**Product**
- A cordless robot vacuum cleaner that finds its way by laser.
- For homes with hard floors, rugs and pets. It cleans daily without help.

**Buyer**
- We supply a large appliance brand that reopens the price every year. Cost matters much: this is a middle-priced product.
- 100,000 a year.

**Size and mass**
- At most 380 mm across, and able to turn round in a gap of that width.
- At most 105 mm high, to pass under sofas without wedging there.
- At most 4 kg with battery.

**Cleaning**
- Peak suction of 2,700 Pa, measured at the fan.
- At least 400 ml of dust.
- At most 30 mm left untouched in a square room corner.
- Ultraviolet germicidal light on the floor, which goes out when the machine is lifted.
- The owner empties the dust and clears hair without tools.

**Driving**
- At least 0.25 m/s.
- Crosses door sills of 20 mm, the limit in barrier-free building rules.
- Does not fall down stairs.
- Notices contact with furniture at 6 N or less.

**Power**
- 3 hours on a charge at the quiet setting.
- Full again within 6 hours.

**Must fit the existing dock**
- 24 V, 1 A through two flat contacts, each 16 mm long and 21 mm wide.
- Contact centres 91 mm apart and 60 mm behind the machine's front edge; faces 9 mm above the floor.
- The dock sends a 38 kHz infrared beacon.

**Standards**
- IEC 60335-2-2 for household vacuum cleaners.
- Laser class 1 to IEC 60825-1.

**Our shop**
- We mould plastics and assemble appliances.
- Our tools have slides but no unscrewing cores, so they cannot form threads.
- Final assembly is by hand, with no adjusting.

The designer's answer:

**What the numbers ask for**

Three hours is the hardest demand. I allow 24 W on average at the quiet setting, so the pack must hold 24 × 3 = 72 Wh. I plan for 3.5 kg, or 34 N. A knock at 0.3 m/s then carries ½ × 3.5 × 0.3² = 0.16 J.

**A round body that turns in its own width**

A square front reaches into corners better. But to turn inside 380 mm, its corners must stay within 190 mm of the turning point. The two wheel modules and the brush between them need about 277 mm of width, so a square front could lie only √(190² − 139²) = 130 mm ahead of the axle. Battery and caster, one behind the other, reach 148 mm. I choose a round body of 342 mm. The axle lies 7 mm behind its centre, so it sweeps 2 × (171 + 7) = 356 mm.

A side brush makes up for the missing corner. It sits at the front right and sweeps a radius of 80 mm. With the body against both walls, the corner is 101 mm from the brush's axis, so 21 mm stays untouched.

**Where the heavy things go**

Eight 18650 cells of 3 Ah, four in series and two in parallel, give 14.4 V × 6 Ah = 86 Wh. With 2.5 Ah cells they would hold just 72 Wh, and an aged pack would fall short. Four 3.5 Ah cells would give 50 Wh, or 2.1 hours. Laid in one layer, the pack would be 75 mm deep and run through the caster's well. Stacked two by two it is 37.5 mm deep, and fits between brush and caster with the main board above it.

The bin takes the rear bay, 97 mm deep. A 56 mm fan behind it would leave 41 mm and too little dust volume. The fan therefore lies ahead of the brush, and a flat duct under the deck links it to the filter.

**Wheels that follow the floor**

A motor on the wheel's own axis would run into the brush's gear case on the left. I put it on the pivot of a swinging arm, 58 mm ahead of the axle. The gear case is the arm, and the wheel drops 25.6 mm.

The spring pulls with 16 N on a 29 mm lever, which gives 16 × 29 / 58 = 8 N at the wheel. With about 8 N on the caster (an estimate), each wheel carries 13 N, so the arms rest on their upper stops on a flat floor.

Carpet drag of 15% of the weight asks for 5 N, or 0.09 N m a wheel; the drive is rated at 0.11. Wheel slip at a friction of 0.8 takes 13 × 0.8 × 0.0345 = 0.36 N m, against a peak of 0.55. Four spur stages give 52:1, and 83 rpm on a 69 mm tyre is 0.30 m/s.

At peak torque the last pinion's teeth carry 0.22 / 0.0048 = 46 N on a face of 3.7 mm. That bends them at 50 to 60 MPa, close to acetal's yield, so the last two gears are sintered steel. The first three are acetal and nylon.

**Getting over a sill**

The bumper's lower edge is bevelled up to 20.5 mm, and a ramp in the belly follows. The caster's roller is only 25 mm in diameter and can't climb 20 mm, so its fork has a nose that slopes at 40° and slides up. That takes about 8 × tan(40° + 11°) = 10 N of push, within the wheels' grip where friction exceeds 0.4. But the nose ends 9 mm up, where a square edge stops the roller: 8 × 12 / 3.5 = 27 N is beyond the grip of 0.8 × 26 = 21 N.

**Brush and air**

A fixed brush would dig into carpet. This one floats about its motor's axis, 4.9 mm up and 1.4 mm down. The motor turns with it, so the belt keeps its length, and the motor's weight lies on the pivot and not on the carpet. Belt and gear give 6.7:1 for 1,200 rpm. The rated 0.048 N m is 2.4 N at the blade tips. The guard unclips, and the roller then pulls out of its square socket.

The fan's 46 mm wheel at 26,000 rpm has a tip speed of 63 m/s. The dynamic measure ρu² is 4,700 Pa, so 2,700 Pa asks for a pressure coefficient of 0.57, which suits a small centrifugal wheel. Air leaves round the right wheel's case, through foam and the flank's slots.

**Seeing, touching and not falling**

The laser head turns at 360 rpm, or 78,000 turns per charge. Slip rings would wear, so power crosses a 0.8 mm gap between two coils and data goes by light. A round belt at 5:1 drives the head. The range finder is bought as class 1. Its cap slides 2 mm astern onto a switch, so that a low sofa edge is felt.

The bumper has 4 mm of travel on two leaf springs and two switches. Three infrared sensors watch for stairs. The front one looks down 39 mm ahead of the caster's contact. Only the driven wheels brake, and they carry 26 of the 34 N. At a friction of 0.3, stopping from 0.3 m/s takes 0.3² / (2 × 0.3 × 9.81 × 26 / 34) = 0.020 m, and 50 ms of reaction takes another 15 mm.

The germicidal lamp is three 275 nm LEDs behind fused silica, since polycarbonate would absorb their light. Their supply runs through both wheel-drop switches in series.

**Materials and tools**

At 100,000 a year all housings are injection moulded, mostly with half a degree to one degree of draft. Chassis, upper shell and battery cover are flame-retardant PC-ABS because they surround the pack. Arms and wheel cases are glass-filled nylon, to hold gear centres and bearings. Tools can't form threads, so bosses have plain pilot holes for tapping screws; metal threads occur only in the bought motors. Flat seals are die-cut foam.

**Leads and plugs**

All leads end at the main board's edge, except two short ones inside the laser head. Buttons and the bump, turret and bin switches use a smaller plug series than leads that carry a supply, so none of these switches can be plugged across a motor driver. The speaker has a three-pole plug of the smaller series, which fits nowhere else. Its lead can reach the main brush's socket, where the speaker would take 16.8² / 8 = 35 W from a full pack and could catch fire. Leads to the upper body lie in loops, long enough to plug in with it held 100 mm up.

**Assembly and service**

Wheel modules, brush, laser and bin are built aside. The caster goes in from below. Most other parts drop into the chassis from above: brush, wheels, fan and ducts, battery, board. The upper body closes with eight screws from below, and the bumper's strip with eight more. Bin, filter, guard and side brush come off without tools.

**Check against the brief**

- Size: met by the hard body, at 342 mm across and a 356 mm turning circle (limit 380), and 94.5 mm high (limit 105). The side brush's soft bristles reach 50 mm further. Whether the cap trips on a sofa edge that only grazes its top is to be tested.
- Mass: not shown. 3.5 kg is a plan against 4; the parts' masses have to be summed.
- Suction: met by the fan's rating, 2,700 Pa.
- Dust: met by volume. The chamber holds roughly 600 ml gross against 400; how full it gets before suction fades is to be tested.
- Corner: met on the right side, at 21 mm against 30.
- Ultraviolet light: met when the machine is lifted off the floor, since either dropped wheel cuts the supply. Missed when it is tilted up by its nose: it still stands on its wheels, and only the controller switches the lamp off, by its gyro; that is to be tested. Eyes need more: a third switch in series must open when the caster drops. The caster's travel, and a place for the switch under the main board, have to be worked out.
- Emptying and hair: met, without tools.
- Speed: met, with nothing to spare. The drive reaches 0.30 m/s, but the controller holds it to 0.25 for the stairs' sake.
- Sills: missed by the sum, and to be tested. The bevel pushes the bumper back with about 3.5 N, close to its trip force, and the drive wheels meet the edge at a steep 65°. A friction of 0.8 grips only up to 39°, so the tyres need a deeper tread that hooks on; its depth is to be tested. The caster's nose must reach lower, or its roller grow.
- Stairs: to be tested going forward, missed in reverse. From 0.30 m/s the caster would stop only about 4 mm short of the edge, so the controller holds the speed to 0.25 m/s, which leaves 39 − 13.9 − 12.5 = 12.6 mm. After reversing, the caster's contact lies 14 mm further forward, twice its trail, so the machine creeps ahead until the caster has swung round. Nothing looks down at the rear, so it reverses only over floor already crossed. That isn't enough: each drive wheel needs a sensor looking down behind it, whose place between wheel case and bin has to be worked out, with its lead.
- Contact: met head-on by the sum, and to be tested. The two leaves, at about 0.22 N/mm each, add 2 N over 4 mm, against a limit of 6 N; the 3 to 4 N I plan for needs a preload, still to be worked out. Missed toward the sides: beyond about 50° off the nose, too little of a 6 N push acts astern to trip the switches. The bumper must also yield sideways onto a switch; its slots and springs have to be worked out.
- Running time: to be tested. If the draw averages 24 W, a new pack lasts 14.4 × 6 / 24 = 3.6 hours, which stays above 3 until the pack has lost a sixth of its capacity. At full suction the fan alone takes 40 W.
- Charging: met. 6 Ah / 1.3 A is 4.6 hours, which leaves 1.4 for the taper.
- Dock: met by the contacts, 91 mm apart, 60 mm behind the front edge and 9 mm up. The receivers must be specified for 38 kHz.
- Standards: to be tested, the machine to IEC 60335-2-2 and the laser, bought as class 1, to IEC 60825-1.
- Price: not costed.
- Assembly: by hand with nothing to set, but not yet sure to work. The cap's switch may trip only after 1.9 of the 2 mm, so the cap's finger must sit further astern.

Six changes are still open, and the model below lacks them: the caster's travel with its switch, its lower nose or larger roller, the tyres' deeper tread, the sensors behind the drive wheels, the bumper's preload and sideways travel, and the cap's shifted finger. It can't be released without them.

I accept some weak spots. Changing the battery means undoing 20 screws, since the belly has no hatch. The cap's four posts each hide nearly 6° of the laser's view. Two chassis ribs touch the fan's mouth and carry some hum past its rubber seat.

design.py (build123d, millimetres) builds the pieces and their assembly, and ends with product, the parts list, where each made piece names the folder of its shop programs. Its other words: bodies: what moves as one, the first standing still; joins: how the copies of a body hold; joints: a tree, each at 0 in the pose drawn; stops: copies that meet at the end of a range; couples: gears, screws, belts and cables; followers: pushed along until they touch; rolls: how it runs on the floor; springs: their two ends; cables: drawn only; order: each copy with the way it comes from, and how far; show: about six seconds of the product at work; along: threaded on before the wire is fixed; bends: pressed aside as the other moves; limbs: a latch, tab or flap that bends as part of its piece; yearly: how many are made in a year; spec: the ratings, loads, sizes and flows of such a product; drives: what moves each axis. Part 1 of 4:

FILE: design.py
"""Round laser-navigating robot vacuum. x is forward, y its left, z up; the origin lies on the floor under its centre."""
import functools
import math

from build123d import *


# Mouldings and screws
WALL, WEB, RIB, THIN, DRAFT = 3, 2.6, 2, 1.6, 0.5
PILOT, CLEAR, BOSS = 2.4, 3.2, 6.2  # for ST 2.9 screws
SMALL_PILOT, SMALL_CLEAR, SMALL_BOSS = 1.85, 2.5, 4.8  # for ST 2.2 screws
CLIP_JAW, CLIP_GAP, CLIP_BARB = 0.9, 1, 0.22  # the springy jaws that hold a roller's pin, and the room round them

# Body
RIB_R, RIM_R, NOSE_R, HEIGHT = 171, 169.5, 155, 94.5
BELLY, DECK, CROWN = 10, 76.5, 82
PLATE_R, FLAT_R, PLATE_T, PLATE_SPRUE = 163.5, 88, 2.5, (-32, 0)
SHELL_SPRUE, SHELL_TOP = (-23, 9), CROWN - PLATE_T - 0.6  # the sprue is cut off this far under the top plate
PLATE_SCREWS, PLATE_SEAT = [(96, 40), (-10, 72), (-52, 43)], 1.4  # on each side
FLOOR, CEILING = BELLY + WALL, DECK - WALL
CONE_R, CONE_SLOPE = 139, 0.2  # the belly rises toward the tail
LEDGE, LEDGE_R, RAMP_X, RAMP_R, SKIRT_Z = 21.5, 149, -14, (145, 160), 58.5
LEDGE_SEAMS, NOSE_RIB_PITCH = (32, 60), 3.6
FLANK_FOOT, FLANK_END, FLANK_LEAN = 15, (-10, 155), 30  # where the fixed flank turns in behind the bumper
BAY_EDGE = [(-72, 78), (-85, 110), (-102.5, 133.5), (-116, 151.5)]
WELLS = [(-17.5, 149.5), (-17.5, -149.5), (-83, 126), (-83, -126), (45.5, -61.5), (34, 62)]
NOSE_WELLS, WELL_TOP = [(139, 51), (139, -51)], 46
VENT_X, VENT_Z, VENT_PITCH = (-90, -40), (31, 65), 5.5
LAMP_X, LAMP_SIZE, LAMP_PITCH, LAMP_Z = 58, (13, 69), 22, 15
LAMP_SCREWS, LAMP_BOARD_T = [(49, 41), (49, -41)], 0.8
PADS, PAD_SIZE, PAD_Z, PAD_TOP, PAD_T = [(111, 45.5), (111, -45.5)], (16, 21), 9, 16, 0.3
CLIFF_R, CLIFF_ANGLES, CLIFF_SIZE, CLIFF_Z, CLIFF_TOP = 150, (0, 76.3, -76.3), (7, 22), 18.5, 26
BUTTON_X, BUTTON_D, BUTTON_PITCH, BUTTON_BOARD_Z = 127, 34, 17, 69.8
BUTTON_SCREWS = [(BUTTON_X - 4.5, 20.5), (BUTTON_X - 4.5, -20.5)]

# Bumper
BUMPER_FOOT, BUMPER_END, BUMPER_RIB_END, BUMPER_TRAVEL, BUMPER_SKEW = 21, -6, 14.5, 4, 0.6
STRIP_R, STRIP_T, STRIP_SCREW_R, STRIP_ANGLES = 152.5, 2.5, 163.3, (14.3, 40, 68, 85)
STRIP_BEVEL, STRIP_SINK = (5, 2), 1.6  # run and rise of the edge that mounts a 20 mm sill, and the depth of the screws' heads
WINDOW_ANGLES, WINDOW_SIZE, WINDOW_Z = (0, 66, -66), (66, 19), 50
EYE_ANGLES, EYE_SETBACKS, DOCK_EYE_Y, BAFFLE_PITCH = (0, 73, -73), (0.7, 0, 0), 22, 14  # infrared boards behind the windows
PEG, PEG_D, GUIDE_W = (131.5, 72), 5, 12  # the bumper's slotted arms ride on two pegs
LEAF_ROOT, LEAF_ANGLE, LEAF_Z, LEAF_T = (126.8, 85.6), -52.5, 36, 0.25
LEAF_LEGS, LEAF_BENDS = (17, 27, 5), (-10, 40)
LEAF_TAB, LEAF_HOLES = (14, 9), [(3.5, -5), (10.5, -5)]
BUMP_SWITCH, BUMP_SWITCH_Z = (144.6, 31.5), 30
SWITCH_T, SWITCH_PITCH, SWITCH_HOLE, SWITCH_HINGE, SWITCH_LEVER = 6.4, 9.5, 2.35, (-8.2, 8.3), 18  # Omron SS microswitch, 20 x 6.4, about the middle of its holes
SWITCH_PINS, SWITCH_PIN_END = (-8.1, 0, 8.1), -6.4  # common, normally open, normally closed
SWITCH_RISE, SWITCH_SWING = 9.6, 13.5  # the lever's tip is free at 11.3, trips at 8.8 +- 0.8 and may go down to 7.1

# Drive wheels
AXLE, TRACK, TYRE_D, TYRE_W, HUB_D, TREAD_BLOCKS = (-7, 34.5), 219, 69, 17, 61, 26
WELL_X, WELL_Y = (-49, -29, 33.6, 66.2), (100, 122, 135.8)
PIVOT, ARM_Y, ARM_DEPTH, DROP = (51, 33), 119.5, 13.1, 26
STAGES = [(0.5, 13, 37), (0.6, 14, 38), (0.6, 14, 38), (0.8, 12, 30)]  # module, pinion, wheel: 52:1
LAYERS = [(6.4, 9.6), (9.9, 12.7), (6.4, 9.6), (2.1, 5.8)]  # where each stage lies in the arm
TRAIN_ANGLES, SHIFT, BACKLASH = (160, 168), 0.3, 0.16
ARM_RADII, BARREL_D, BARREL_L, PIN_SEAT, WHEEL_SHAFT_L = (14.8, 14, 14, 15), 28.2, 22.5, 0.6, 10.5
ARM_SCREWS = [(-14, 17.5), (-56.5, 18), (-35, -8.5)]
HORN_R, HORN_LEAN, FINGER_R, FINGER_L = 30, 12, 22, 6.5
CASE_SCREWS, CASE_WALL, SPRING_POST_X = [(-55.5, 110), (8, 142), (72.5, 112)], 2.4, -25
WHEEL_SPRING_D, CASE_TOPS, DROP_SWITCH = 6.5, (73.2, 57.6, 49.8), (37.4, 106.1)

# Caster
CASTER_X, CASTER_WELL_D, CASTER_TRAIL, CASTER_D, CASTER_W = 118, 47, 7, 25, 21
FORK_TOP, CASTER_ROOF, SOCKET_TOP = 36, 40, 50
SKID_R, SKID_ANGLE, SKID_RIB = 17, 40, 0.8  # the fork's nose rises as a cone about the roller's foot, so that a sill slides under it

# Main brush
ROLLER, ROLLER_Y, ROLLER_L, ROLLER_R, CORE_D, CORE_BORE = (-29, 20), -8, 152, 20, 20, 14.6
CHEVRON_TWIST, CHEVRON_LEAD, TUFT_PITCH, BAR_OFFSET, GROOVE_DEPTH = 94, 37, 3, 37.5, 1.2
GUARD_X, GUARD_Y, LATCH_YS, HOOK_YS = (-67, 0), (-96.6, 82), (-48.5, 32.5), (-72, 18)
BULGE_R, BULGE_Z = 35, 5
LIP = [(-50.8, 6), (-50.8, 4.4), (-42.4, 0), (-41.7, 0.5), (-46, 4.2), (-44.2, 4.6), (-44.2, 6)]
FLOAT, FLOAT_ANGLE, FLOAT_SAG, SADDLE_YS, SADDLE_PITCH = (11, 29), 7, 2, (94.4, -90.6), 15
TUNNEL_R, TUNNEL_END, FLANGE_Z, BRUSH_MOTOR_L, BRUSH_SHAFT_L = 21, 69.5, 12, 47, 18.2
BRUSH_STAGE, PULLEYS, BELT_TEETH, BELT_CENTRES, BELT_Y = (0.6, 12, 32), (16, 40), 61, 32.09, 85.5  # GT2 belt, 6.7:1 in all
COVER_Y, COVER_SCREWS, TRAY_SCREWS = 89.3, [(-36.5, 37), (-4, 45), (23.5, 23.5)], [(-48, 39), (-33.5, 46.5)]
PORT_Y, PORT_Z, PORT_X, THROAT_END, THROAT_FOLD = (-33, 17), (22, 32), -56.5, -69.38, 4

# Side brush
SIDE_BRUSH, SIDE_ANGLE, SIDE_REACH, SIDE_ARM, DISH_R = (95, -104), 12, 80, 35, 41
TUFT_ROOT, TUFT_DROOP, TUFT_BEND = (30, 10.4), 17, 6.5  # the floor bends the bristles up by TUFT_BEND; free, their tips hang 5 lower
SIDE_SOCKET, SIDE_TONGUE, SIDE_BEAD_Z = 4.06, 2, 18.8  # the hub slips onto the square shaft, and two tongues hold it there
SIDE_MOTOR, SIDE_EARS, SIDE_EAR_Z = (95, -88), [(115, -90), (80, -121)], 33

# Air path
FAN, FAN_D, FAN_Z, FAN_SEAT_Z = (22, -20), 56, (27, 47.6), 25
DUCT_Z, DUCT_SCREWS, OUTLET_Y, OUTLET_Z, INLET_Z = (49, 58.7), [(33, 14), (31, -55)], (-46, 6), (50.6, 58.7), (26, 36)
DUCT_END, GASKET_T, GASKET_W = -68.3, 2, 3.2
EXHAUST_RISER, EXHAUST_Z, EXHAUST_SCREWS = (-0.2, 21.8, -77.5, -54.6), (26.5, 49, 73.3), [(11, -68), (-66, -116)]
EXHAUST_ANGLE, EXHAUST_R, EXHAUST_W, FAN_MOUTH = -113.5, (140, 150), 43, (-21, -1.5, -33.5)

# Bin
BIN_GAP, BIN_TOP, BIN_BOX_Y = 1.1, 71.2, 97
LID_SEAT, LID_GASKET_T = BIN_TOP - 2, 3  # the lid's gasket lies on this
LID_HINGE, LID_PIN_D, LID_LUG_Y, LID_ANGLE, LID_RIB_X = (-68.7, 69.6), 3, (58.5, 61.7), 120, -135
CATCH_ANGLE, CATCH_Y, CATCH_Z, CATCH_W, CATCH_BARB, CATCH_SWING = 138.8, 110, 57, 10, 1.2, 8.5
TONGUE_Y, TONGUE_Z, TONGUE_END = (62, 74), 67.7, -44
BIN_ROLLERS, BIN_ROLLER_Z, BIN_ROLLER_BARB = [(-82, 46), (-82, -46)], 9, 0.15
LATCH_COVER_X, LATCH_COVER_Y, LATCH_SEAT, LATCH_SCREWS = -139, 40, 16.5, [(-152, 35.5), (-152, -35.5)]
NICHE_X, LATCH_SPRING_X, LATCH_SPRING_D, LATCH_SHELF, LATCH_TRAVEL, LATCH_SPLIT = -156.5, -162, 5.5, 36, 3, -161.7
TRAY_X, TRAY_Y, TRAY_Z, TRAY_EAR, FLAP_HINGE, BIN_TRAVEL = (-130, -77.2), 57.5, 40, (-112, 62.5), (-77.7, 38.85), 160

# Laser
LASER, TURRET_D, SLIT_TOP, POST_ANGLES = (33.5, 0), 76, 88.5, (60, 120, 240, 300)
LASER_Z, BEAM_Z, LASER_SCREW_R, LASER_SCREW_ANGLES = 62, 85.2, 50, (45, 180, 225, 315)
LASER_MOTOR_ANGLE, LASER_CENTRES, LASER_PULLEYS, LASER_BELT_Z, HEAD_Z, HEAD_D = 113, 50, (61, 12.2), 67.5, 74, 66
FORK_ANGLE, TOOTH_R = 65, 23  # the optical fork and the teeth that it reads
COIL_Z, FORK_SEAT, FINDER_PEGS = 67.4, 0.5, {(-14, 12): 3, (-14, -12): 2.2}  # two unequal pegs clock the range finder
TURRET_TRAVEL, TURRET_SWITCH, TURRET_SWITCH_Z, TURRET_FINGER, TURRET_FINGER_D = 2, (-48.4, 16), 66.9, (-36.7, 17.3), 3.4  # a low obstacle pushes the cap astern onto a switch
TURRET_SPRING, TURRET_SPRING_Z, TURRET_SPRING_D, TURRET_SPRING_L = (-48.5, -17.3), 77, 4.5, 14.5  # its front end

# Battery and boards
BATTERY_X, BATTERY_L, BATTERY_Z, BOX_TOP = (53.5, 91), 133, (17.2, 54.7), 55.4
BOARD_Z, BOARD_T, BOARD_SCREWS = 57.5, 1.6, [(64, 73.8), (64, -73.8), (127, 31), (127, -31)]
BOARD_EDGE = [(58, 77), (112, 77), (134, 55), (134, -55), (112, -77), (58, -77)]
LAMP_BOARD, BUTTON_BOARD, EYE_BOARD, FRONT_BOARD = (46, 66, 45), (28, 50), (9, 24, 1.2), (14, 52)
SPEAKER_ANGLE, SPEAKER_R, SPEAKER_Z = 111, 153.2, 44  # its back, behind the left grille
REED, MAGNET_Y = (70, 45), 65  # y and z of the bin's switch; the magnet faces one of its blades
COVER_POSTS = [(78, 28), (77, -17)]  # they reach through the main board and hold the battery's cover down
BRUSH_DRIVER = (75, 61)  # its place on the main board
SOCKETS = {  # the middle of each socket's mouth on the main board's edge, and the way it faces
    "laser": (58, 49.5, 180), "main brush": (58, 64, 180), "fan": (58, -48.5, 180), "lamp": (58, -62, 180), "turret": (80, 77, 90),
    "bin switch": (72.5, 77, 90), "left wheel": (94.5, 77, 90), "speaker": (108, 77, 90), "battery": (76.5, -77, -90), "right wheel": (94.5, -77, -90), "side brush": (108, -77, -90),
    "left eye": (121, 68, 45), "left cliff": (129, 60, 45), "right eye": (121, -68, -45), "right cliff": (129, -60, -45),
    "left bump": (134, 41, 0), "pads": (134, 22.5, 0), "front cliff": (134, 13.2, 0), "front eye": (134, 0, 0), "buttons": (134, -13.2, 0), "right bump": (134, -41, 0)}
SWITCH_PLUG_PITCH = 1.25  # JST GH, on the leads of the buttons, the speaker and the bump, turret and bin switches
LEAD_Z, LOOP_Z, LAMP_LEADS, BUTTON_LEAD, FAN_LEAD = BOARD_Z + BOARD_T + 2.4, 70.1, (49.5, -34), (138.5, -20.5), -48


def polar(r, angle, about=(0, 0)):
    return about[0] + r * math.cos(math.radians(angle)), about[1] + r * math.sin(math.radians(angle))


def bearing_of(a, b):
    return math.degrees(math.atan2(b[1] - a[1], b[0] - a[0]))


def meeting(a, ra, b, rb, hand):
    """The point that lies ra from a and rb from b."""
    d = math.dist(a, b)
    return polar(ra, bearing_of(a, b) + hand * math.degrees(math.acos((ra * ra + d * d - rb * rb) / (2 * ra * d))), a)


def on_laser(*points):
    """Points about the laser's axis, in the robot's frame."""
    return [(LASER[0] + x, LASER[1] + y) for x, y in points]


def both(*points):
    """The points, and their mirror images on the right side."""
    return [*points, *[(x, -y) for x, y in reversed(points)]]


CENTRES = [m * (a + b) / 2 for m, a, b in STAGES]
SHAFTS = [(0, 0), polar(CENTRES[0], TRAIN_ANGLES[0])]  # in the arm, from the motor to the axle
SHAFTS.append(polar(CENTRES[1], TRAIN_ANGLES[1], SHAFTS[1]))
ARM_END = (AXLE[0] - PIVOT[0], AXLE[1] - PIVOT[1])
SHAFTS += [meeting(SHAFTS[2], CENTRES[2], ARM_END, CENTRES[3], -1), ARM_END]
HORN = polar(HORN_R, 90 - HORN_LEAN)
SPRING_Y, SPRING_Z = ARM_Y + ARM_DEPTH, PIVOT[1] + HORN[1]
SPRING_L = PIVOT[0] + HORN[0] - 3.6 - SPRING_POST_X
IDLER = meeting(ROLLER, BRUSH_STAGE[0] * (BRUSH_STAGE[1] + BRUSH_STAGE[2]) / 2, FLOAT, BELT_CENTRES, 1)
LASER_MOTOR = polar(LASER_CENTRES, LASER_MOTOR_ANGLE)
LASER_SCREWS = [polar(LASER_SCREW_R, a) for a in LASER_SCREW_ANGLES]
STRIP_SCREWS = both(*[polar(STRIP_SCREW_R, a) for a in STRIP_ANGLES])
SADDLE_SCREWS = [(FLOAT[0] + way * SADDLE_PITCH / 2, y) for y in SADDLE_YS for way in (-1, 1)]
LEAF_SCREWS = [polar(math.hypot(*p), LEAF_ANGLE + bearing_of((0, 0), p), LEAF_ROOT) for p in LEAF_HOLES]


# ---------------------------------------------------------------- sketches
def rect(x0, x1, y0, y1, r=0):
    with BuildSketch() as s:
        with Locations(((x0 + x1) / 2, (y0 + y1) / 2)):
            RectangleRounded(abs(x1 - x0), abs(y1 - y0), r) if r else Rectangle(abs(x1 - x0), abs(y1 - y0))
    return s.sketch


def oblong(w, h, at=(0, 0), r=0):
    return rect(at[0] - w / 2, at[0] + w / 2, at[1] - h / 2, at[1] + h / 2, r)


def disc(d, *places):
    with BuildSketch() as s:
        with Locations(*(places or [(0, 0)])):
            Circle(d / 2)
    return s.sketch


def ring(outer, inner, *places):
    return disc(outer, *places) - disc(inner, *places)


def poly(*corners):
    """A polygon; a corner with a third number is rounded by it."""
    points = [c[:2] for c in corners]
    clockwise = sum(a[0] * b[1] - a[1] * b[0] for a, b in zip(points, points[1:] + points[:1])) < 0
    with BuildSketch() as s:
        Polygon(*(points[::-1] if clockwise else points), align=None)
        for x, y, r in (c for c in corners if len(c) == 3):
            fillet(s.vertices().sort_by_distance((x, y, 0))[0], r)
    return s.sketch


def link(a, ra, b, rb):
    """Two circles and the tangents between them."""
    way, spread = bearing_of(a, b), math.degrees(math.acos((ra - rb) / math.dist(a, b)))
    a1, a2, b1, b2 = polar(ra, way + spread, a), polar(ra, way - spread, a), polar(rb, way + spread, b), polar(rb, way - spread, b)
    with BuildSketch() as s:
        with BuildLine():
            ThreePointArc(a1, polar(ra, way + 180, a), a2)
            Line(a2, b2)
            ThreePointArc(b2, polar(rb, way, b), b1)
            Line(b1, a1)
        make_face()
    return s.sketch


def stadium(w, h, at=(0, 0)):
    r = min(w, h) / 2
    return link((at[0] - w / 2 + r, at[1] - h / 2 + r), r, (at[0] + w / 2 - r, at[1] + h / 2 - r), r)


def sector(r0, r1, a0, a1):
    with BuildSketch() as s:
        with BuildLine():
            ThreePointArc(polar(r1, a0), polar(r1, (a0 + a1) / 2), polar(r1, a1))
            Line(polar(r1, a1), polar(r0, a1))
            ThreePointArc(polar(r0, a1), polar(r0, (a0 + a1) / 2), polar(r0, a0))
            Line(polar(r0, a0), polar(r1, a0))
        make_face()
    return s.sketch


def grown(outline, by):
    with BuildSketch() as s:
        add(outline)
        offset(amount=by, kind=Kind.INTERSECTION)
    return s.sketch


def twin(outline):
    """An outline on the left, and its mirror image on the right."""
    with BuildSketch() as s:
        add(outline)
        mirror(about=Plane.XZ)
    return s.sketch


def turned(outline, *angles):
    return [Rot(0, 0, a) * outline for a in angles]


def involute(module, count, shift):
    """Spur teeth of 20 degrees with round roots; one lies on +x."""
    pitch, slope = module * count / 2, math.radians(20)
    base, tip, root = pitch * math.cos(slope), pitch + module * (1 + shift), pitch - module * (1.25 - shift)
    roll = lambda a: math.tan(a) - a
    half = lambda r: math.degrees((math.pi / 2 + 2 * shift * math.tan(slope) - BACKLASH / 2) / count + roll(slope) - roll(math.acos(min(1, base / r))))
    foot = root + module / 4
    flank = (foot, (max(base, foot) + tip) / 2, tip)
    with BuildSketch() as s:
        with BuildLine():
            edges = []
            for a in (360 * k / count for k in range(count)):
                rise, fall = [polar(r, a - half(r)) for r in flank], [polar(r, a + half(r)) for r in flank[::-1]]
                hollow = fall[-1], polar(root, a + 180 / count), polar(foot, a + 360 / count - half(foot))
                edges += [Edge.make_three_point_arc(*rise), Edge.make_line(rise[-1], fall[0]), Edge.make_three_point_arc(*fall), Edge.make_three_point_arc(*hollow)]
            add(edges)
        make_face()
    return s.sketch


def pulley_teeth(count):
    """GT2 grooves; one lies on +x."""
    r = count / math.pi - 0.254
    return disc(2 * r) - [Rot(0, 0, 360 * k / count) * link((r - 0.2, 0), 0.58, (r + 0.5, 0), 0.72) for k in range(count)]


# ---------------------------------------------------------------- features
def drafted(outlines, start, end, lean=DRAFT, way="z"):
    """Outlines drawn out from start to end along an axis; they are true at start, and narrow by lean degrees."""
    plane, sign = {"z": (Plane.XY, 1), "x": (Plane.YZ, 1), "y": (Plane.XZ, -1)}[way]
    start, end, solids = sign * start, sign * end, []
    for face in (f for outline in (outlines if isinstance(outlines, list) else [outlines]) for f in outline.faces()):
        with BuildPart() as feature:
            extrude(Pos(0, 0, start) * face, abs(end - start), dir=(0, 0, end - start), clean=False)
            if lean:
                draft([f for f in feature.faces() if abs(f.normal_at().Z) < 0.5], Plane.XY.offset(start), lean if end > start else -lean)
        solids += [plane * solid for solid in feature.solids()]
    return solids


def pad(outlines, root, tip, lean=DRAFT, way="z"):
    add(drafted(outlines, root, tip, lean, way))


def pocket(outlines, mouth, floor, lean=DRAFT, way="z"):
    add(drafted(outlines, mouth, floor, lean, way), mode=Mode.SUBTRACT)


def lead_in(d, mouth, inward, *places, size=0.3, way="z"):
    """A chamfer at the mouth of a bore, which runs up the axis (inward 1) or down it (-1)."""
    pocket(disc(d + 2 * size, *places), mouth, mouth + inward * (size + 0.1), 45, way)


def trim(outline, start, end, lean=DRAFT, way="z"):
    add(drafted(outline, start, end, lean, way), mode=Mode.INTERSECT)


def spin(*profile, at=(0, 0), arc=360, mode=Mode.ADD):
    """A profile of (radius, height) revolved about an upright axis, evenly to both sides of +x."""
    revolve(Pos(*at) * Rot(0, 0, -arc / 2) * (Plane.XZ * poly(*profile)), Axis((*at, 0), (0, 0, 1)), arc, mode=mode)


def crush_ribs(d, inside, at=(0, 0)):
    """Six round ribs that centre a bearing ring of diameter d; the wall behind them is drafted."""
    return disc(1.6, *[polar(d / 2 + (0.77 if inside else -0.77), a, at) for a in range(30, 390, 60)])


def switch_pegs(z, *places):
    """Two pegs with tapered tips for each switch, a press fit in its holes; flats on the second take up the scatter of their pitch."""
    first, second = [[(x, y + way * SWITCH_PITCH / 2) for x, y in places] for way in (-1, 1)]
    pegs = [disc(SWITCH_HOLE + 0.04, *first), *[disc(SWITCH_HOLE + 0.04, p) & oblong(3, 1.2, p) for p in second]]
    return drafted(pegs, z, z + 4, 0) + drafted(pegs, z + 4, z + 5, 20)


def twisted(section, length, angle):
    """A section that winds away from z = 0 to both sides, as a chevron."""
    half = Solid.extrude_linear_with_rotation(section.face(), (0, 0, 0), (0, 0, length / 2), angle)
    return [half, half.mirror(Plane.XY)]


# ---------------------------------------------------------------- body
def behind_bumper(inset, inner=100):
    """All that lies behind the slanted ends of the flanks."""
    x, y, run = FLANK_END[0] - inset / math.cos(math.radians(FLANK_LEAN)), FLANK_END[1], math.tan(math.radians(FLANK_LEAN))
    return poly(*both((x + (y - inner) * run, inner), (x - 150 * run, y + 150), (-310, y + 150)))


def plan(inset, nose_r):
    with BuildSketch() as s:
        add(disc(2 * (RIM_R - inset)) & behind_bumper(inset))
        add(disc(2 * nose_r))
        fillet([v for v in s.vertices() if abs(v.Y) > 160], 8 - inset)
    return s.sketch


def bay(grow=0):
    outline = poly(*both(*BAY_EDGE, (-200, BAY_EDGE[-1][1])))
    return grown(outline, grow) if grow else outline


def wheel_well(front, grow=0):
    (x0, x1), (y0, y1, y2), g = WELL_X[:2], WELL_Y, grow
    return poly((x0 - g, y0 - g, 1.5 + g), (front + g, y0 - g, 1.5 + g), (front + g, y2 + g, 3 + g), (x1 - g, y2 + g, 3 + g), (x1 - g, y1 + g), (x0 - g, y1 + g, 1.5 + g))


def bulge(inset):
    return disc(2 * (BULGE_R - inset), (ROLLER[0], BULGE_Z + BULGE_R)) & rect(-60, 0, 0, 16 + inset)


def cone(inset):
    """All that lies above the flat belly and its rising rim."""
    with BuildPart() as above:
        spin((0, BELLY + inset), (CONE_R, BELLY + inset), (290, BELLY + inset + (290 - CONE_R) * CONE_SLOPE), (290, 110), (0, 110))
    return above.part


def belly(inset):
    """All that lies above the chassis' underside, or above a skin inset from it."""
    low, high = BELLY + inset, LEDGE + inset
    with BuildPart() as above:
        add(cone(inset))
        nose = disc(590) - behind_bumper(0.85 * inset) - disc(2 * (LEDGE_R - inset))
        pocket(nose, high, 0, -1.5)
        spin((RAMP_R[0] - 3, 0), (RAMP_R[0] - 3, low - 1.1), (RAMP_R[1], high), (RAMP_R[1] + 4, high), (RAMP_R[1] + 4, 0), at=(RAMP_X, 0), arc=150, mode=Mode.SUBTRACT)
        spin((0, 0), (0, high), (DISH_R - 16, high, 20), (DISH_R + 3, low - 1), (DISH_R + 3, 0), at=SIDE_BRUSH, mode=Mode.SUBTRACT)
        pad(bulge(inset), GUARD_Y[1] - 5, WELL_Y[0] + 5, 0, "y")
        g = inset
        pocket(twin(poly((96 - g, 27 - g, 5), (138, 27 - g), (122, 66 + g), (96 - g, 62 + g, 5))), 0, low + 1.2, 0)  # flats round the charging pads
    return above.part


def cliff_plan(grow=0):
    """A cliff window, with the tab on its inner side that clocks it."""
    w, length = CLIFF_SIZE
    return stadium(w + 2 * grow, length + 2 * grow) + rect(-w / 2 - 0.9 - grow, 0, -3.5 - grow, 3.5 + grow)


def bay_windows():
    return [rect(*PORT_Y, *INLET_Z, 2), rect(*OUTLET_Y, *OUTLET_Z, 1)]


def bosses(places, d, top, pilot, depth):
    """Screw bosses that rise from the belly, d across at the top."""
    with BuildPart() as posts:
        pad(disc(d, *places), top, BELLY, -0.55)
        pocket(disc(pilot, *places), top, top - depth, 0.6)
    return posts.part


def wheel_walls():
    """The lower halves of both wheel cases, with the half bearings of the arms."""
    with BuildPart() as walls:
        pad(wheel_well(WELL_X[3], CASE_WALL + 0.4) - wheel_well(WELL_X[3], 0.15), 4, PIVOT[1])
        add(bosses(CASE_SCREWS, BOSS, PIVOT[1], PILOT, 18))
        pad([rect(-54, -50.5, 108, 112), rect(6, 10, 137, 140.5), rect(67.5, 71, 110, 114)], BELLY, PIVOT[1])
        pad(rect(6, 10, 143.5, LEDGE_R - 2), BELLY, LEDGE + WALL - 1)
        pocket(disc(BARREL_D, PIVOT), 96, 101, 0, "y")
        pocket(disc(8.3, PIVOT), 135, 140, 0, "y")
        mirror(about=Plane.XZ)
    return walls.part


def saddles():
    """The half bearings of the floating brush."""
    with BuildPart() as seats:
        pad([*[oblong(SADDLE_PITCH - 3, 2.6, (FLOAT[0], y)) for y in SADDLE_YS], *[oblong(3, 3, (x, y + 3)) for x, y in SADDLE_SCREWS[:2]]], BELLY, FLOAT[1])
        add(bosses(SADDLE_SCREWS, SMALL_BOSS, FLOAT[1], SMALL_PILOT, 8))
        pocket(disc(6.3, FLOAT), -96, 97.5, 0, "y")
    return seats.part


def bay_wall():
    with BuildPart() as wall:
        pad((bay(2.8) - bay(0.2)) & disc(2 * (RIM_R - WALL - 0.8)), BELLY, CEILING)
        pocket(bay_windows(), -75, -68, 0, "x")
        pocket(twin(rect(-75, -68, TONGUE_Y[0] - 0.25, TONGUE_Y[1] + 0.25)), CEILING + 1, TONGUE_Z, 0)
        pocket(twin(rect(-75, -68, LID_LUG_Y[0] - 0.4, TONGUE_Y[0])), CEILING + 1, LID_HINGE[1] - 3.6, 0)
    return wall.part


def fittings():
    """The battery's box, the seats of fan, speaker and switches, and the bumper's stops."""
    end, (x0, x1), switches, boss = BATTERY_L / 2 + 0.3, BATTERY_X, both(BUMP_SWITCH), STRIP_SCREWS[0]
    with BuildPart() as seats:
        pad(rect(x0 - 0.1 - WEB, x1 + 0.1 + WEB, -end - WEB, end + WEB) - rect(x0 - 0.1, x1 + 0.1, -end, end) - rect(x0 - 5, x0, -47, 47) - rect(x1, x1 + 5, -18, 18), BELLY, BOX_TOP)
        pad([oblong(RIB, 5, (x, math.copysign(end + 3.5, y))) for x, y in BOARD_SCREWS[:2]], BELLY, BATTERY_Z[1] - 1.5)
        pad(rect(WELLS[4][0] + 4.8, x0 - 1, WELLS[4][1] - 5.6, WELLS[4][1] + 5), BELLY, WELL_TOP - 0.5)
        pocket(oblong(14, 6, (SOCKETS["battery"][0], -end - 1)), BOX_TOP + 1, 41)  # the pack's leads pass here
        pad([*[rect(x, x + RIB, -end - 1, end + 1) for x in (70, 84)], twin(rect(x0 - 1, 71, 55, 55 + RIB))], BELLY, BATTERY_Z[0])
        pad(ring(47, 42.8, FAN) - rect(-5, 2, -40, 0), BELLY, FAN_SEAT_Z, 0.8)
        pad([rect(x, x + RIB, -53, -46.5) for x in (3, 13)], BELLY, FAN_Z[0])
        pad(Rot(0, 0, SPEAKER_ANGLE) * rect(SPEAKER_R - 3.6, SPEAKER_R, -7, 7), BELLY, SPEAKER_Z + 7)
        pad([oblong(4, 13.5, p) for p in switches], BELLY, BUMP_SWITCH_Z)
        add(switch_pegs(BUMP_SWITCH_Z, *switches))
        pad(twin(rect(BUMP_SWITCH[0], boss[0] - 2.25 - BUMPER_TRAVEL, boss[1] - 1.3, boss[1] + 1.3) - disc(2 * NOSE_R - 5)), LEDGE, BUMP_SWITCH_Z - 1.5)  # a knock ends on these
    return seats.part


def stiffeners():
    """The nose wall behind the bumper, the baffles behind the vents, and the floor's webs and ribs."""
    nose = lambda *spans: [sector(NOSE_R - 1 - WALL, NOSE_R - 1, *span) for span in spans]
    web = lambda a, b: Pos(*a) * Rot(0, 0, bearing_of(a, b)) * rect(0, math.dist(a, b), -WEB / 2, WEB / 2)
    with BuildPart() as ribs:
        pad(nose((6, 23), (26.5, 39), (-39, -26.5), (-23, -6)), LEDGE, BUMP_SWITCH_Z - 1, 0.7)
        pad(nose((22.5, 27), (38.5, 62), (-27, -22.5), (-62, -56)), LEDGE, SKIRT_Z - 0.3, 0.7)
        pad(twin(sector(149.5, 149.5 + WALL, 98.5, 121.5)), BELLY, WELL_TOP - 0.5, 0.7)
        pad(sector(149.8, 152.1, -121.4, -99.5), WELL_TOP - 1, EXHAUST_Z[1] - 0.1, 0.7)  # the exhaust's mouth lies on this
        pad([*[twin(web(a, b)) for a, b in (((124.5, 24), (126.5, 29)), ((93, 65), (138, 65)))], web((112, 65), (117, 99))], BELLY, CASTER_ROOF - 0.5, 0.7)
        pad([twin(web((64, 75), (67.2, 98.5))), web((39, 62), (52, 62)), web((93, 27), (105, 21)), web((93, -27), (105, -21))], BELLY, PIVOT[1] - 1.5, 0.7)
        pad([twin(web(a, b)) for a, b in (((-57.5, 111.2), (-78, 123)), ((-51, 100), (-78.5, 100)), ((-49.8, 121), (-77.5, 128)))] + [web((68, 122), (78, 122)), web((74.5, 114), (82, 128))], BELLY, PIVOT[1] - 1, 0.7)
        pad([rect(30, 32, 1, 57), rect(30, 32, 67, 99), rect(30, 32, -99, -57), rect(2, 52, -80, -78), rect(31, 52, 50, 52)], BELLY, 20, 1)
    return ribs.part


def make_chassis():
    caster, wells = (CASTER_X, 0), WELLS + NOSE_WELLS
    cliffs = lambda outline: turned(Pos(CLIFF_R, 0) * outline, *CLIFF_ANGLES)
    with BuildPart() as chassis:
        pad(plan(WALL, NOSE_R) + disc(35, SIDE_BRUSH), LEDGE + 4, 4, 0.7)
        pocket(bay(), 0, LEDGE + 5, 0)
        add(belly(WALL), mode=Mode.SUBTRACT)
        pad([disc(13, *WELLS), disc(11, *NOSE_WELLS)], BELLY, WELL_TOP)
        pad(disc(CASTER_WELL_D + 2 * WEB, caster), BELLY, CASTER_ROOF)
        pad([*cliffs(oblong(10, 27, (-2, 0), 3))[1:], twin(rect(-14.5, -8.5, 146.5, 154))], BELLY, LEDGE + WALL, 0.7)
        pad(disc(9, caster), FORK_TOP, SOCKET_TOP)
        pad([oblong(26, 31, p, 3) for p in PADS], BELLY, PAD_TOP)
        add([bay_wall(), wheel_walls(), saddles(), fittings(), stiffeners(),  # inside
             bosses(BOARD_SCREWS, SMALL_BOSS - 0.2, BOARD_Z, SMALL_PILOT, 8), bosses(DUCT_SCREWS, SMALL_BOSS, DUCT_Z[0], SMALL_PILOT, 8), bosses(SIDE_EARS, BOSS, SIDE_EAR_Z, PILOT, 9.5),
             bosses(LEAF_SCREWS, SMALL_BOSS, LEAF_Z + 5 - LEAF_T, SMALL_PILOT, 7.5), bosses([(x, -y) for x, y in LEAF_SCREWS], SMALL_BOSS, LEAF_Z - 5, SMALL_PILOT, 7),
             bosses(LAMP_SCREWS, SMALL_BOSS, LAMP_Z, SMALL_PILOT, 4), *[bosses([p], SMALL_BOSS, z, SMALL_PILOT, 8) for p, z in zip(EXHAUST_SCREWS, EXHAUST_Z)]])
        add(belly(0), mode=Mode.INTERSECT)
        add([room & drafted(disc(2 * ARM_RADII[0] + 1, PIVOT), -140, 140, 0, "y")[0] for room in drafted(twin(rect(30, 70, 126, WELL_Y[2] - 0.6)), LEDGE + 4, BELLY, 1)], mode=Mode.SUBTRACT)  # it clears the arms
        pocket(disc(32, polar(math.dist(FLOAT, ROLLER), bearing_of(FLOAT, ROLLER) + FLOAT_SAG, FLOAT)).moved(Pos(0, 4)), GUARD_Y[1], COVER_Y + THIN + 0.7, 0, "y")  # the brush's gear case sinks into this
        # the underside: the ledge's seams, sensor bosses and pad seats, then the openings and wells
        pocket(turned(rect(LEDGE_R + 0.2, NOSE_R + 1, -0.4, 0.4), *LEDGE_SEAMS, *[-a for a in LEDGE_SEAMS]), LEDGE - 0.1, LEDGE + 0.6, 0)
        pad([rect(NOSE_R - 1, NOSE_R + 5, y - 0.7, y + 0.7) for y in (-NOSE_RIB_PITCH, 0, NOSE_RIB_PITCH)], LEDGE + WALL, LEDGE, 1)
        pocket([oblong(22, 27, p, 1.5) for p in PADS], 8, PAD_TOP - WALL, 0)
        add([*drafted(cliffs(oblong(10.5, 27, (-0.5, 0), 3)), LEDGE + WALL, CLIFF_Z), *drafted([oblong(PAD_SIZE[0], PAD_SIZE[1] - 2 * PAD_T - 0.1, p) for p in PADS], PAD_TOP, PAD_Z + PAD_T, 0.7)])
        pocket([twin(wheel_well(WELL_X[2])), rect(GUARD_X[0] - 1, GUARD_X[1] + 0.8, GUARD_Y[0] - 0.6, GUARD_Y[1] + 0.7, 7.6), oblong(*LAMP_SIZE, (LAMP_X, 0), 2)], 0, 19.5, 0)
        pocket([oblong(7, 1.4, (x, y + way * (PAD_SIZE[1] / 2 + 0.35))) for x, y in PADS for way in (-1, 1)], PAD_TOP, 8, -0.7)
        pocket(disc(27, SIDE_BRUSH), 0, LEDGE + WALL + 1, 0)
        add([*drafted([oblong(11, 11, p, 1) for p in PADS], PAD_TOP, PAD_Z + WALL), *drafted(oblong(LAMP_SIZE[0] + 4.6, LAMP_SIZE[1] + 4.6, (LAMP_X, 0), 1), FLOOR + 0.1, BELLY + 1, 0),
             *drafted(disc(CASTER_WELL_D, caster), BELLY - 1, FORK_TOP + 1.1), *drafted([disc(8.6, *WELLS), disc(7, *NOSE_WELLS)], BELLY - 1, WELL_TOP - RIB)], mode=Mode.SUBTRACT)
        add([*drafted(disc(CLEAR, *wells), FORK_TOP, SOCKET_TOP, 0), *drafted(disc(4.35, caster), SOCKET_TOP, FORK_TOP), *drafted(cliffs(cliff_plan(0.15)), LEDGE + WALL + 1, BELLY, 0.6)], mode=Mode.SUBTRACT)
    return chassis.part


def vents():
    """The slanted exhaust slots in each flank."""
    (x0, x1), (z0, z1) = VENT_X, VENT_Z
    lines = [(max(x, x0), min(x + z1 - z0, x1), x) for x in (x0 - z1 + z0 + VENT_PITCH * k for k in range(1, 15))]
    return [link((a, z0 + a - x), 0.8, (b, z0 + b - x), 0.8) for a, b, x in lines]

def make_shell():
    posts = WELLS + NOSE_WELLS
    laser, ((sx, sy), (fx, fy)) = on_laser(*LASER_SCREWS), on_laser(TURRET_SPRING, TURRET_FINGER)
    carriers = lambda outline: [Rot(0, 0, a) * Pos(-back, 0) * outline for a, back in zip(EYE_ANGLES, EYE_SETBACKS)]
    spring_seat = lambda grow, front: rect(sx - TURRET_SPRING_L - grow, front, sy - 2.6 - grow, sy + 2.6 + grow)
    guide = lambda grow: twin(rect(PEG[0] - 10.5 - grow, 165, PEG[1] - GUIDE_W / 2 - 0.4 - grow, PEG[1] + GUIDE_W / 2 + 0.4 + grow))
    walls = plan(0, NOSE_R) - plan(WALL + 0.3, NOSE_R - WALL)
    with BuildPart() as shell:
        pad(plan(0, NOSE_R + 1), CEILING, DECK, 0)
        fillet(shell.edges().group_by(Axis.Z)[-1], 1)
        pad((walls - bay()) & rect(-120, 18, -180, 180), CEILING, FLANK_FOOT, 0.6)
        pocket(disc(2 * NOSE_R + 0.6), LEDGE + WALL + 0.1, FLANK_FOOT - 1, -0.7)
        # all that follows lies inside
        pad(walls & rect(17, 180, -180, 180), CEILING, SKIRT_Z, 0.6)
        pad(carriers(rect(NOSE_R - 3.3, NOSE_R - 0.6, -13, 13)), CEILING, WINDOW_Z - 6)  # carriers of the infrared boards, notched for their leads
        pocket(carriers(rect(NOSE_R - 4, NOSE_R, -5, 5)), WINDOW_Z - 7, WINDOW_Z + 6.5)
        pad(guide(RIB) & disc(2 * NOSE_R - 1), CEILING, DECK - 4.6, 0)
        pocket(guide(0), DECK + 1, DECK - 2.1, 0)
        pad(disc(PEG_D, *both(PEG)), DECK - 2.1, DECK, 0)
        pad([twin(rect(-58, TONGUE_END + 3, y, y + RIB)) for y in (TONGUE_Y[0] + 1, TONGUE_Y[1] - 3)], CEILING, BIN_TOP + 0.15)  # they hold the bin's tongues down
        pad([twin(rect(-58, TONGUE_END + 3, y, y + RIB)) for y in (TONGUE_Y[0] - RIB - 0.25, TONGUE_Y[1] + 0.25)], CEILING, TONGUE_Z)
        pad([rect(-64, -62, -77, 96), *[rect(-63, 76, y, y + RIB) + rect(23, 76, -y - RIB, -y) for y in (84, 94)]], CEILING, CEILING - 1.8)
        pad([rect(-63.9, -62.1, -58, 58), rect(-40, -38, -77, 95), rect(-24, -22, -77, 95), *[rect(-63, -23, y - 1, y + 1) for y in (-57, -29, 0, 29, 57)]], CEILING, DUCT_Z[1] + THIN + 0.7)
        pad(sector(149.5, 149.5 + WALL, 97.5, 122.5), CEILING, WELL_TOP + 9)  # the speaker is heard between this baffle and the one on the floor
        pad(sector(149.5, 149.5 + WALL, -104.9, -97.5), CEILING, EXHAUST_Z[1] + 0.1)  # with the exhaust's mouth it shuts off the room behind the right vents
        pad([r & disc(2 * RIM_R - 3) for r in turned(rect(152, 175, -WEB / 2, WEB / 2), 98.5, 261.5, 123.4, 236.6)], CEILING, WELL_TOP + 1)  # webs from the posts to the flanks
        pad(rect(-76, -53, 115, 115 + WEB) + rect(-76, -76 + WEB, 115, 132), CEILING, WELL_TOP + 1)
        pad(disc(BOSS + 0.8, *posts), CEILING, WELL_TOP)
        pad(turned(rect(149, NOSE_R - 1.5, -2.8, 2.8), *[bearing_of((0, 0), p) for p in NOSE_WELLS]), CEILING, SKIRT_Z + 0.5, 0.7)
        pad(disc(SMALL_BOSS, *BUTTON_SCREWS), CEILING, BUTTON_BOARD_Z + BOARD_T)
        pad(disc(4, *COVER_POSTS), CEILING, BOX_TOP + THIN + 0.03)
        pad(disc(5, *laser), DECK, DECK + 1, 0)  # the turret's cap slides on these
        pad(spring_seat(THIN, sx - 4), DECK, SHELL_TOP, 0)
        pad(disc(5, SHELL_SPRUE), DECK, SHELL_TOP, 0)  # the sprue's stub
        pocket(spring_seat(0, sx + 3), CROWN, TURRET_SPRING_Z - TURRET_SPRING_D / 2 - 0.05, 0)
        pocket(link((fx - TURRET_TRAVEL, fy), TURRET_FINGER_D / 2 + 0.4, (fx, fy), TURRET_FINGER_D / 2 + 0.4), CEILING - 0.01, DECK + 1, 0)
        for (x, y), z in ((DROP_SWITCH, CASE_TOPS[2]), (BUMP_SWITCH, BUMP_SWITCH_Z)):  # fingers that keep the switches on their pegs
            pad(twin(oblong(WALL, 5, (x + 2.8, y))), CEILING, z + SWITCH_T + 0.2, 0.6)
        pad(twin(rect(2, 2 + WEB, NOSE_R - 1, PLATE_R)), DECK - 2.1, SKIRT_Z + 4, 0.6)  # the bumper's ends slide on these
        pocket([disc(SMALL_BOSS + 0.5, *both(PLATE_SCREWS[0])), disc(SMALL_BOSS + 1.6, *both(*PLATE_SCREWS[1:]))], DECK, CEILING + PLATE_SEAT, 0)  # the front pair locates the top plate
        pocket(disc(3.4, *posts), DECK, WELL_TOP + 10)
        pocket(disc(PILOT, *posts), WELL_TOP, WELL_TOP + 11)
        pocket(disc(SMALL_PILOT, *BUTTON_SCREWS), BUTTON_BOARD_Z, DECK + 1, 0)
        pocket([Pos(*LASER) * link((0, 0), HEAD_D / 2 + 2, LASER_MOTOR, 9.5), disc(SMALL_CLEAR, *laser), disc(3, *both(*PLATE_SCREWS)), disc(6, PLATE_SPRUE), disc(BUTTON_D - 4, (BUTTON_X, 0)) + oblong(4, 4.2, (BUTTON_X + 2 - BUTTON_D / 2, 0)),
                rect(-162.45, -158.5, -8.5, 8.5)], CEILING - 0.01, DECK + 1, 0)
        lead_in(SMALL_CLEAR, DECK + 1, -1, *laser)
        for side in (1, -1):
            add([slot - Solid.make_cylinder(RIM_R - 5, 80) for slot in drafted(vents(), side * 130, side * 175, 0, "y")], mode=Mode.SUBTRACT)
    return shell.part


def make_top_plate():
    lip, button, low, skin = TURRET_D / 2 + 5.5, (BUTTON_X, 0), DECK + 0.3, CROWN - PLATE_T
    ribs, root = {126: ((16, 76), (112, 248), (284, 344)), 92: ((25, 335),), 62: ((130, 230),)}, skin + 0.2
    with BuildPart() as plate:
        with BuildSketch(Plane.YZ):
            with BuildLine():
                top = TangentArc((FLAT_R, CROWN), (150, CROWN - 1.9), tangent=(1, 0))
                edge = TangentArc(top @ 1, (PLATE_R, DECK + 1.4), tangent=top % 1)
                inside = TangentArc((FLAT_R, skin), (150, skin - 1.9), tangent=(1, 0))
                Polyline(edge @ 1, (PLATE_R, low), (157, low), inside @ 1)
                Polyline(inside @ 0, (0, skin), (0, CROWN), top @ 0)
            make_face()
        revolve(axis=Axis.Z)
        for r, spans in ribs.items():  # they stand on the deck
            pad([sector(r, r + 1.2, *span) for span in spans], root, DECK, 0)
        pad([disc(SMALL_BOSS, *both(*PLATE_SCREWS)), disc(3.6, PLATE_SPRUE)], root, CEILING + PLATE_SEAT)  # bosses of its screws, and the sprue's stub
        pocket(disc(SMALL_PILOT, *both(*PLATE_SCREWS)), CEILING + PLATE_SEAT, CEILING + 7)
        pad(disc(BUTTON_D + 9, button), root, low, 0)
        pocket(disc(BUTTON_D + 7, button), DECK, DECK + 1.3, 0)  # it holds the button pad's rim down
        spin((lip - 1, DECK + 1.6), (lip + 2, DECK + 1.6), (lip + 3.6, root), (lip - 1, root), at=LASER)  # it holds the turret's cap down
        spin((0, DECK), (lip, DECK), (lip + 0.1, CROWN - 1.9, 1.5), (lip + 7, CROWN + 0.5), (0, CROWN + 0.5), at=LASER, mode=Mode.SUBTRACT)
        pocket(disc(BUTTON_D + 0.6, button), CROWN, DECK)
    return plate.part


def make_turret_cap():
    """It slides astern on slotted ears when it meets something low, and its finger presses a switch."""
    r, (sx, sy) = TURRET_D / 2, TURRET_SPRING
    slots = lambda radius, short: [link((x + short, y), radius, (x + TURRET_TRAVEL - short, y), radius) for x, y in LASER_SCREWS]
    with BuildPart() as cap:
        spin((0, HEIGHT), (r - 4.2, HEIGHT, 1), (r - 3.2, HEIGHT - 0.9), (r - 2.4, HEIGHT - 0.9), (r - 2.2, HEIGHT - 0.3), (r - 0.1, HEIGHT - 0.9, 1), (r, SLIT_TOP), (r - 2, SLIT_TOP), (r - 2.15, HEIGHT - 2.4), (0, HEIGHT - 2.4))
        for a in POST_ANGLES:
            loft([Pos(0, 0, DECK) * sector(r - 1.7, r + 0.25, a - 2.55, a + 2.55), Pos(0, 0, SLIT_TOP) * sector(r - 2, r, a - 3, a + 3)], ruled=True)
            loft([Pos(0, 0, DECK) * sector(r - 1, r + 2.9, a - 2.5, a + 2.5), Pos(0, 0, SLIT_TOP) * sector(r - 1, r - 0.3, a - 2.1, a + 2.1)], ruled=True)  # a buttress carries a knock into the ring
        pad(disc(2 * r + 17) + slots(5, 0) + rect(sx, sx + 9, sy - 2.4, sy + 2.4) - disc(2 * r + 0.6), DECK, DECK + 1.4, 0)
        spin((r + 0.3, DECK + 1), (r + 0.4, CROWN - 1.5), (r + 1.6, CROWN - 1.5), (r + 3, DECK + 1))
        pocket(slots(2.7, 0.2), DECK - 1, DECK + 2, 0)
        pad(rect(sx, sx + 2.4, sy - 2.4, sy + 2.4), TURRET_SPRING_Z - 2.1, TURRET_SPRING_Z + 2.2, 0)  # the spring bears here
        pad(disc(TURRET_FINGER_D, TURRET_FINGER), DECK, TURRET_SWITCH_Z + 1.2)
    return cap.part


def make_button_pad():
    r, top = BUTTON_D / 2, CROWN - 1.2
    keys = [(way * BUTTON_PITCH / 2, 0) for way in (-1, 1)]
    with BuildPart() as button:
        spin((0, top - 0.5), (r - 2, top - 0.5), (r - 1.2, top), (r - 0.1, top, 0.6), (r, DECK + 1.3), (r + 3, DECK + 1.3), (r + 3, DECK), (r - 1.5, DECK), (r - 1.6, top - 2.2), (0, top - 2.2))
        pad(disc(4, *keys), top - 2, BUTTON_BOARD_Z + BOARD_T + 5.2)
        pad(rect(0.2 - r, 1.5 - r, -2, 2), DECK, DECK - 1.5, 0)  # keyed in the deck
        pocket(disc(6, *keys), top, top - 0.8, 0)
    return button.part


def bumper_wall(grow):
    """The face of the bumper, grown outward."""
    return drafted(disc(2 * (RIM_R + grow)), BUMPER_FOOT, DECK + 1)[0]


def window_cutters(grow=0):
    """The three windows are drawn straight out by slides along +x, +y and -y."""
    length, high = WINDOW_SIZE
    half = math.degrees(length / 2 / RIM_R)
    x0, x1 = (polar(RIM_R, WINDOW_ANGLES[1] + way * half)[0] for way in (1, -1))
    side = stadium(x1 - x0 + 2 * grow, high + 2 * grow, ((x0 + x1) / 2, WINDOW_Z))
    return [drafted(stadium(length + 2 * grow, high + 2 * grow, (0, WINDOW_Z)), 125, 200, 0, "x")[0], *[drafted(side, way * 125, way * 200, 0, "y")[0] for way in (1, -1)]]


def make_bumper():
    top = RIM_R - (DECK - BUMPER_FOOT) * math.tan(math.radians(DRAFT))
    with BuildPart() as bumper:
        spin((RIM_R - WALL, BUMPER_FOOT), (RIM_R, BUMPER_FOOT), (top, DECK, 1.5), (PLATE_R + 0.8, DECK), (PLATE_R + 0.8, DECK - 2), (top - WALL, DECK - 2))
        trim(rect(BUMPER_END, 180, -180, 180), BUMPER_FOOT, 80, 0.7)
        spin((RIM_R - 1, BUMPER_FOOT), (RIB_R, BUMPER_FOOT), (RIB_R - 0.1, BUMPER_FOOT + 4.5, 1), (RIM_R - 1, BUMPER_FOOT + 7), arc=2 * math.degrees(math.acos(BUMPER_RIB_END / RIB_R)))
        # bosses of the strip's screws, ribs and slotted guide arms
        pad(turned(disc(5.4, (STRIP_SCREW_R, 0)) + rect(STRIP_SCREW_R, top - 1, -1.1, 1.1), *[way * a for a in STRIP_ANGLES for way in (1, -1)]), DECK - 0.5, BUMPER_FOOT)
        pad(twin(rect(PEG[0] - 5.5, 165, PEG[1] - GUIDE_W / 2, PEG[1] + GUIDE_W / 2, 3) & disc(2 * PLATE_R + 4)), DECK - 2, DECK, 0)
        pad(twin(rect(-1, 12, PLATE_R - 4, PLATE_R + 2)), DECK - 2, DECK, 0)
        pocket(twin(link((PEG[0] + 0.2, PEG[1]), PEG_D / 2 + 0.2, (PEG[0] + BUMPER_TRAVEL + BUMPER_SKEW - 0.2, PEG[1]), PEG_D / 2 + 0.2)), DECK - 3, DECK + 1, 0)
        pocket(disc(SMALL_PILOT, *STRIP_SCREWS), BUMPER_FOOT, BUMPER_FOOT + 7)
        add([cutter - bumper_wall(-1.2) for cutter in window_cutters(0.1)], mode=Mode.SUBTRACT)
        add([cutter - bumper_wall(-WALL - 0.5) for cutter in window_cutters(-2)], mode=Mode.SUBTRACT)
    return bumper.part


def pane(k):
    with BuildPart() as window:
        add(window_cutters()[k])
        add(bumper_wall(0), mode=Mode.INTERSECT)
        add(bumper_wall(-1.2), mode=Mode.SUBTRACT)
    return window.part


def make_front_window():
    return pane(0)


def make_left_window():
    return pane(1)


def make_right_window():
    return pane(2)


def make_bumper_strip():
    low, (run, rise) = BUMPER_FOOT - STRIP_T, STRIP_BEVEL
    with BuildPart() as strip:
        with BuildSketch() as outline:
            add(disc(2 * RIM_R) + (disc(2 * RIB_R) & rect(BUMPER_RIB_END, 180, -180, 180)))
            add(poly(*both((180, 175), (BUMPER_END - 3, 175), (4, STRIP_R - 1))), mode=Mode.INTERSECT)
            add(disc(2 * STRIP_R), mode=Mode.SUBTRACT)
            add([Pos(2 * abs(math.sin(math.radians(a))), 0) * Rot(0, 0, a) * rect(140, 159.3, -17, 17, 4) for a in CLIFF_ANGLES], mode=Mode.SUBTRACT)
            add(disc(44, SIDE_BRUSH), mode=Mode.SUBTRACT)
        extrude(Pos(0, 0, low) * outline.sketch, STRIP_T)
        spin((RIB_R - 2 * run, low - rise), (RIB_R + run, low - rise), (RIB_R + run, low + 2 * rise), mode=Mode.SUBTRACT)
        pocket(disc(4.7, *STRIP_SCREWS), low, low + STRIP_SINK, 0)
        pocket(disc(SMALL_CLEAR, *STRIP_SCREWS), low, BUMPER_FOOT, 0)
    return strip.part


def bent(path, t, radius):
    """The section of a strip of thickness t that lies to the left of path."""
    ways = [bearing_of(a, b) for a, b in zip(path, path[1:])]
    turns = [(b - a + 180) % 360 - 180 for a, b in zip(ways, ways[1:])]
    right = [(*p, radius + t * (turn > 0)) for p, turn in zip(path[1:], turns)]
    left = [(*polar(t / math.cos(math.radians(turn / 2)), way + 90 + turn / 2, p), radius + t * (turn < 0)) for p, way, turn in zip(path[1:], ways, turns)]
    return poly(path[0], *right, path[-1], polar(t, ways[-1] + 90, path[-1]), *left[::-1], polar(t, ways[0] + 90, path[0]))


def make_leaf_spring():
    """A blade on edge along x, hanging from a screwed tab."""
    path = [(0, 0)]
    for k, leg in enumerate(LEAF_LEGS):
        path.append(polar(leg, sum(LEAF_BENDS[:k]), path[-1]))
    with BuildPart() as leaf:
        pad(bent([(0, -5), (0, 5), (-LEAF_TAB[1], 5)], LEAF_T, 1.2), 0, LEAF_TAB[0], 0, "x")
        pad(bent(path, LEAF_T, 1.2).mirror(Plane.XZ), -5, 3, 0)
        pocket(disc(SMALL_CLEAR, *LEAF_HOLES), 4, 6, 0)
    return leaf.part


def make_charging_pad(folded=True):
    """Its two tabs pass through the floor and are folded over inside."""
    half, high, fold = PAD_SIZE[1] / 2, PAD_TOP + PAD_T - PAD_Z, 3
    tab = [(half, high), (half - fold, high)] if folded else [(half, high + fold - 0.5)]
    with BuildPart() as contact:
        pad(bent([*[(-y, z) for y, z in tab[::-1]], (-half, 0), (half, 0), *tab], PAD_T, 0.3), -3, 3, 0, "x")
        pad(twin(rect(-PAD_SIZE[0] / 2, PAD_SIZE[0] / 2, -2, half - 0.65, 1)), 0, PAD_T, 0)
    return contact.part


def make_cliff_window():
    with BuildPart() as window:
        pad(cliff_plan(), LEDGE + WALL, CLIFF_Z + 0.3)
        pad(oblong(*EYE_BOARD[:2], r=1), LEDGE + WALL, CLIFF_TOP, 0)
        pocket(stadium(CLIFF_SIZE[0] - 2.4, CLIFF_SIZE[1] - 2.4), CLIFF_TOP, CLIFF_Z + 1.5)
    return window.part


# ---------------------------------------------------------------- drive wheels
# An arm is drawn as the right one: x forward, y up, z outboard, the origin on its pivot.
def arm_outline(inset=0):
    circles = [(SHAFTS[k], r - inset) for k, r in zip((0, 2, 3, 4), ARM_RADII)]
    outline = link(*circles[0], *circles[1]) + link(*circles[1], *circles[2]) + link(*circles[2], *circles[3])
    return outline if inset else outline + disc(SMALL_BOSS + 0.6, *ARM_SCREWS)


def horn(lean=HORN_LEAN):
    return link((0, 0), 6, polar(HORN_R, 90 - lean), 3.5)


def motor_screws(pitch, angle):
    return [polar(pitch / 2, angle + way * 90) for way in (-1, 1)]


@functools.cache
def make_right_arm():
    with BuildPart() as arm:
        pad(arm_outline(), ARM_DEPTH, 0, 1)
        pocket(arm_outline(1.5) - disc(SMALL_BOSS + 0.2, *ARM_SCREWS), ARM_DEPTH, THIN, 1)
        pad(disc(5, SHAFTS[1], SHAFTS[2]), THIN, LAYERS[0][0] - 0.2, 1)  # the gears stand on these
        pad(disc(5, SHAFTS[3]), THIN, LAYERS[3][0] - 0.2, 0)
        pad(ring(BARREL_D + 0.4, 24.7), 0, -BARREL_L, 1)  # the motor's sleeve is the inner trunnion
        pad(Rot(0, 0, -HORN_LEAN) * stadium(2, FINGER_R - 13, (0, (FINGER_R + 13) / 2)), 0, -FINGER_L, 1)  # it presses the drop switch
        pad(Rot(0, 0, -HORN_LEAN) * rect(-1, 1, 13.8, ARM_RADII[0] + 0.3), 0, ARM_DEPTH, 0)
        pad(disc(13, ARM_END), 0, -9.4, 1)
        pad(ring(28, 25, ARM_END), 0, -4, 1)  # dust collar
        pad(disc(6.5, SHAFTS[3]), 0, PIN_SEAT - 3.2, 0)
        pocket(disc(8.95, ARM_END), THIN, -3.4, 0)
        pocket(disc(8.95, ARM_END), -9.4, -4.4, 0)
        pocket([disc(6.5, ARM_END, (0, 0)), disc(2.8, *motor_screws(17, TRAIN_ANGLES[0]))], -5, ARM_DEPTH, 0)
        pocket(disc(1.98, *SHAFTS[1:3]), ARM_DEPTH, PIN_SEAT, 0)
        pocket(disc(1.98, SHAFTS[3]), ARM_DEPTH, PIN_SEAT - 2, 0)
        pocket(disc(SMALL_PILOT, *ARM_SCREWS), ARM_DEPTH, ARM_DEPTH - 8)
        lead_in(8.95, THIN, -1, ARM_END, size=0.4)
        lead_in(8.95, -9.4, 1, ARM_END, size=0.4)
        lead_in(6.5, 0, 1, (0, 0))
        lead_in(1.98, LAYERS[0][0] - 0.2, -1, *SHAFTS[1:3])
        lead_in(1.98, LAYERS[3][0] - 0.2, -1, SHAFTS[3])
    return arm.part


def make_left_arm():
    return mirror(make_right_arm(), Plane.XZ)


@functools.cache
def make_right_arm_cover():
    top = ARM_DEPTH + THIN
    with BuildPart() as cover:
        pad(arm_outline() + horn(), ARM_DEPTH, top, 0)
        pad(horn() & rect(-20, 20, 17.5, 40), ARM_DEPTH, ARM_DEPTH - THIN, 0)
        pad(ring(8, 4), top, top + 4.5)  # outer trunnion
        pad(disc(5, SHAFTS[3]), ARM_DEPTH, LAYERS[2][1] + 0.2)
        pad(disc(5, SHAFTS[1], SHAFTS[2]), ARM_DEPTH, LAYERS[1][1] + 0.2, 0)
        pad(disc(5, *SHAFTS[1:4]), top, top + 1, 0)  # caps that keep the pins in
        pocket(disc(6, *ARM_SCREWS), top, ARM_DEPTH + 1, 0)
        pocket([disc(2.1, *SHAFTS[1:4]), disc(SMALL_CLEAR, *ARM_SCREWS), disc(2.4, HORN)], 8, top, 0)
        lead_in(2.1, LAYERS[2][1] + 0.2, 1, SHAFTS[3], size=0.5)
        lead_in(2.1, LAYERS[1][1] + 0.2, 1, *SHAFTS[1:3], size=0.5)
    return cover.part


def make_left_arm_cover():
    return mirror(make_right_arm_cover(), Plane.XZ)
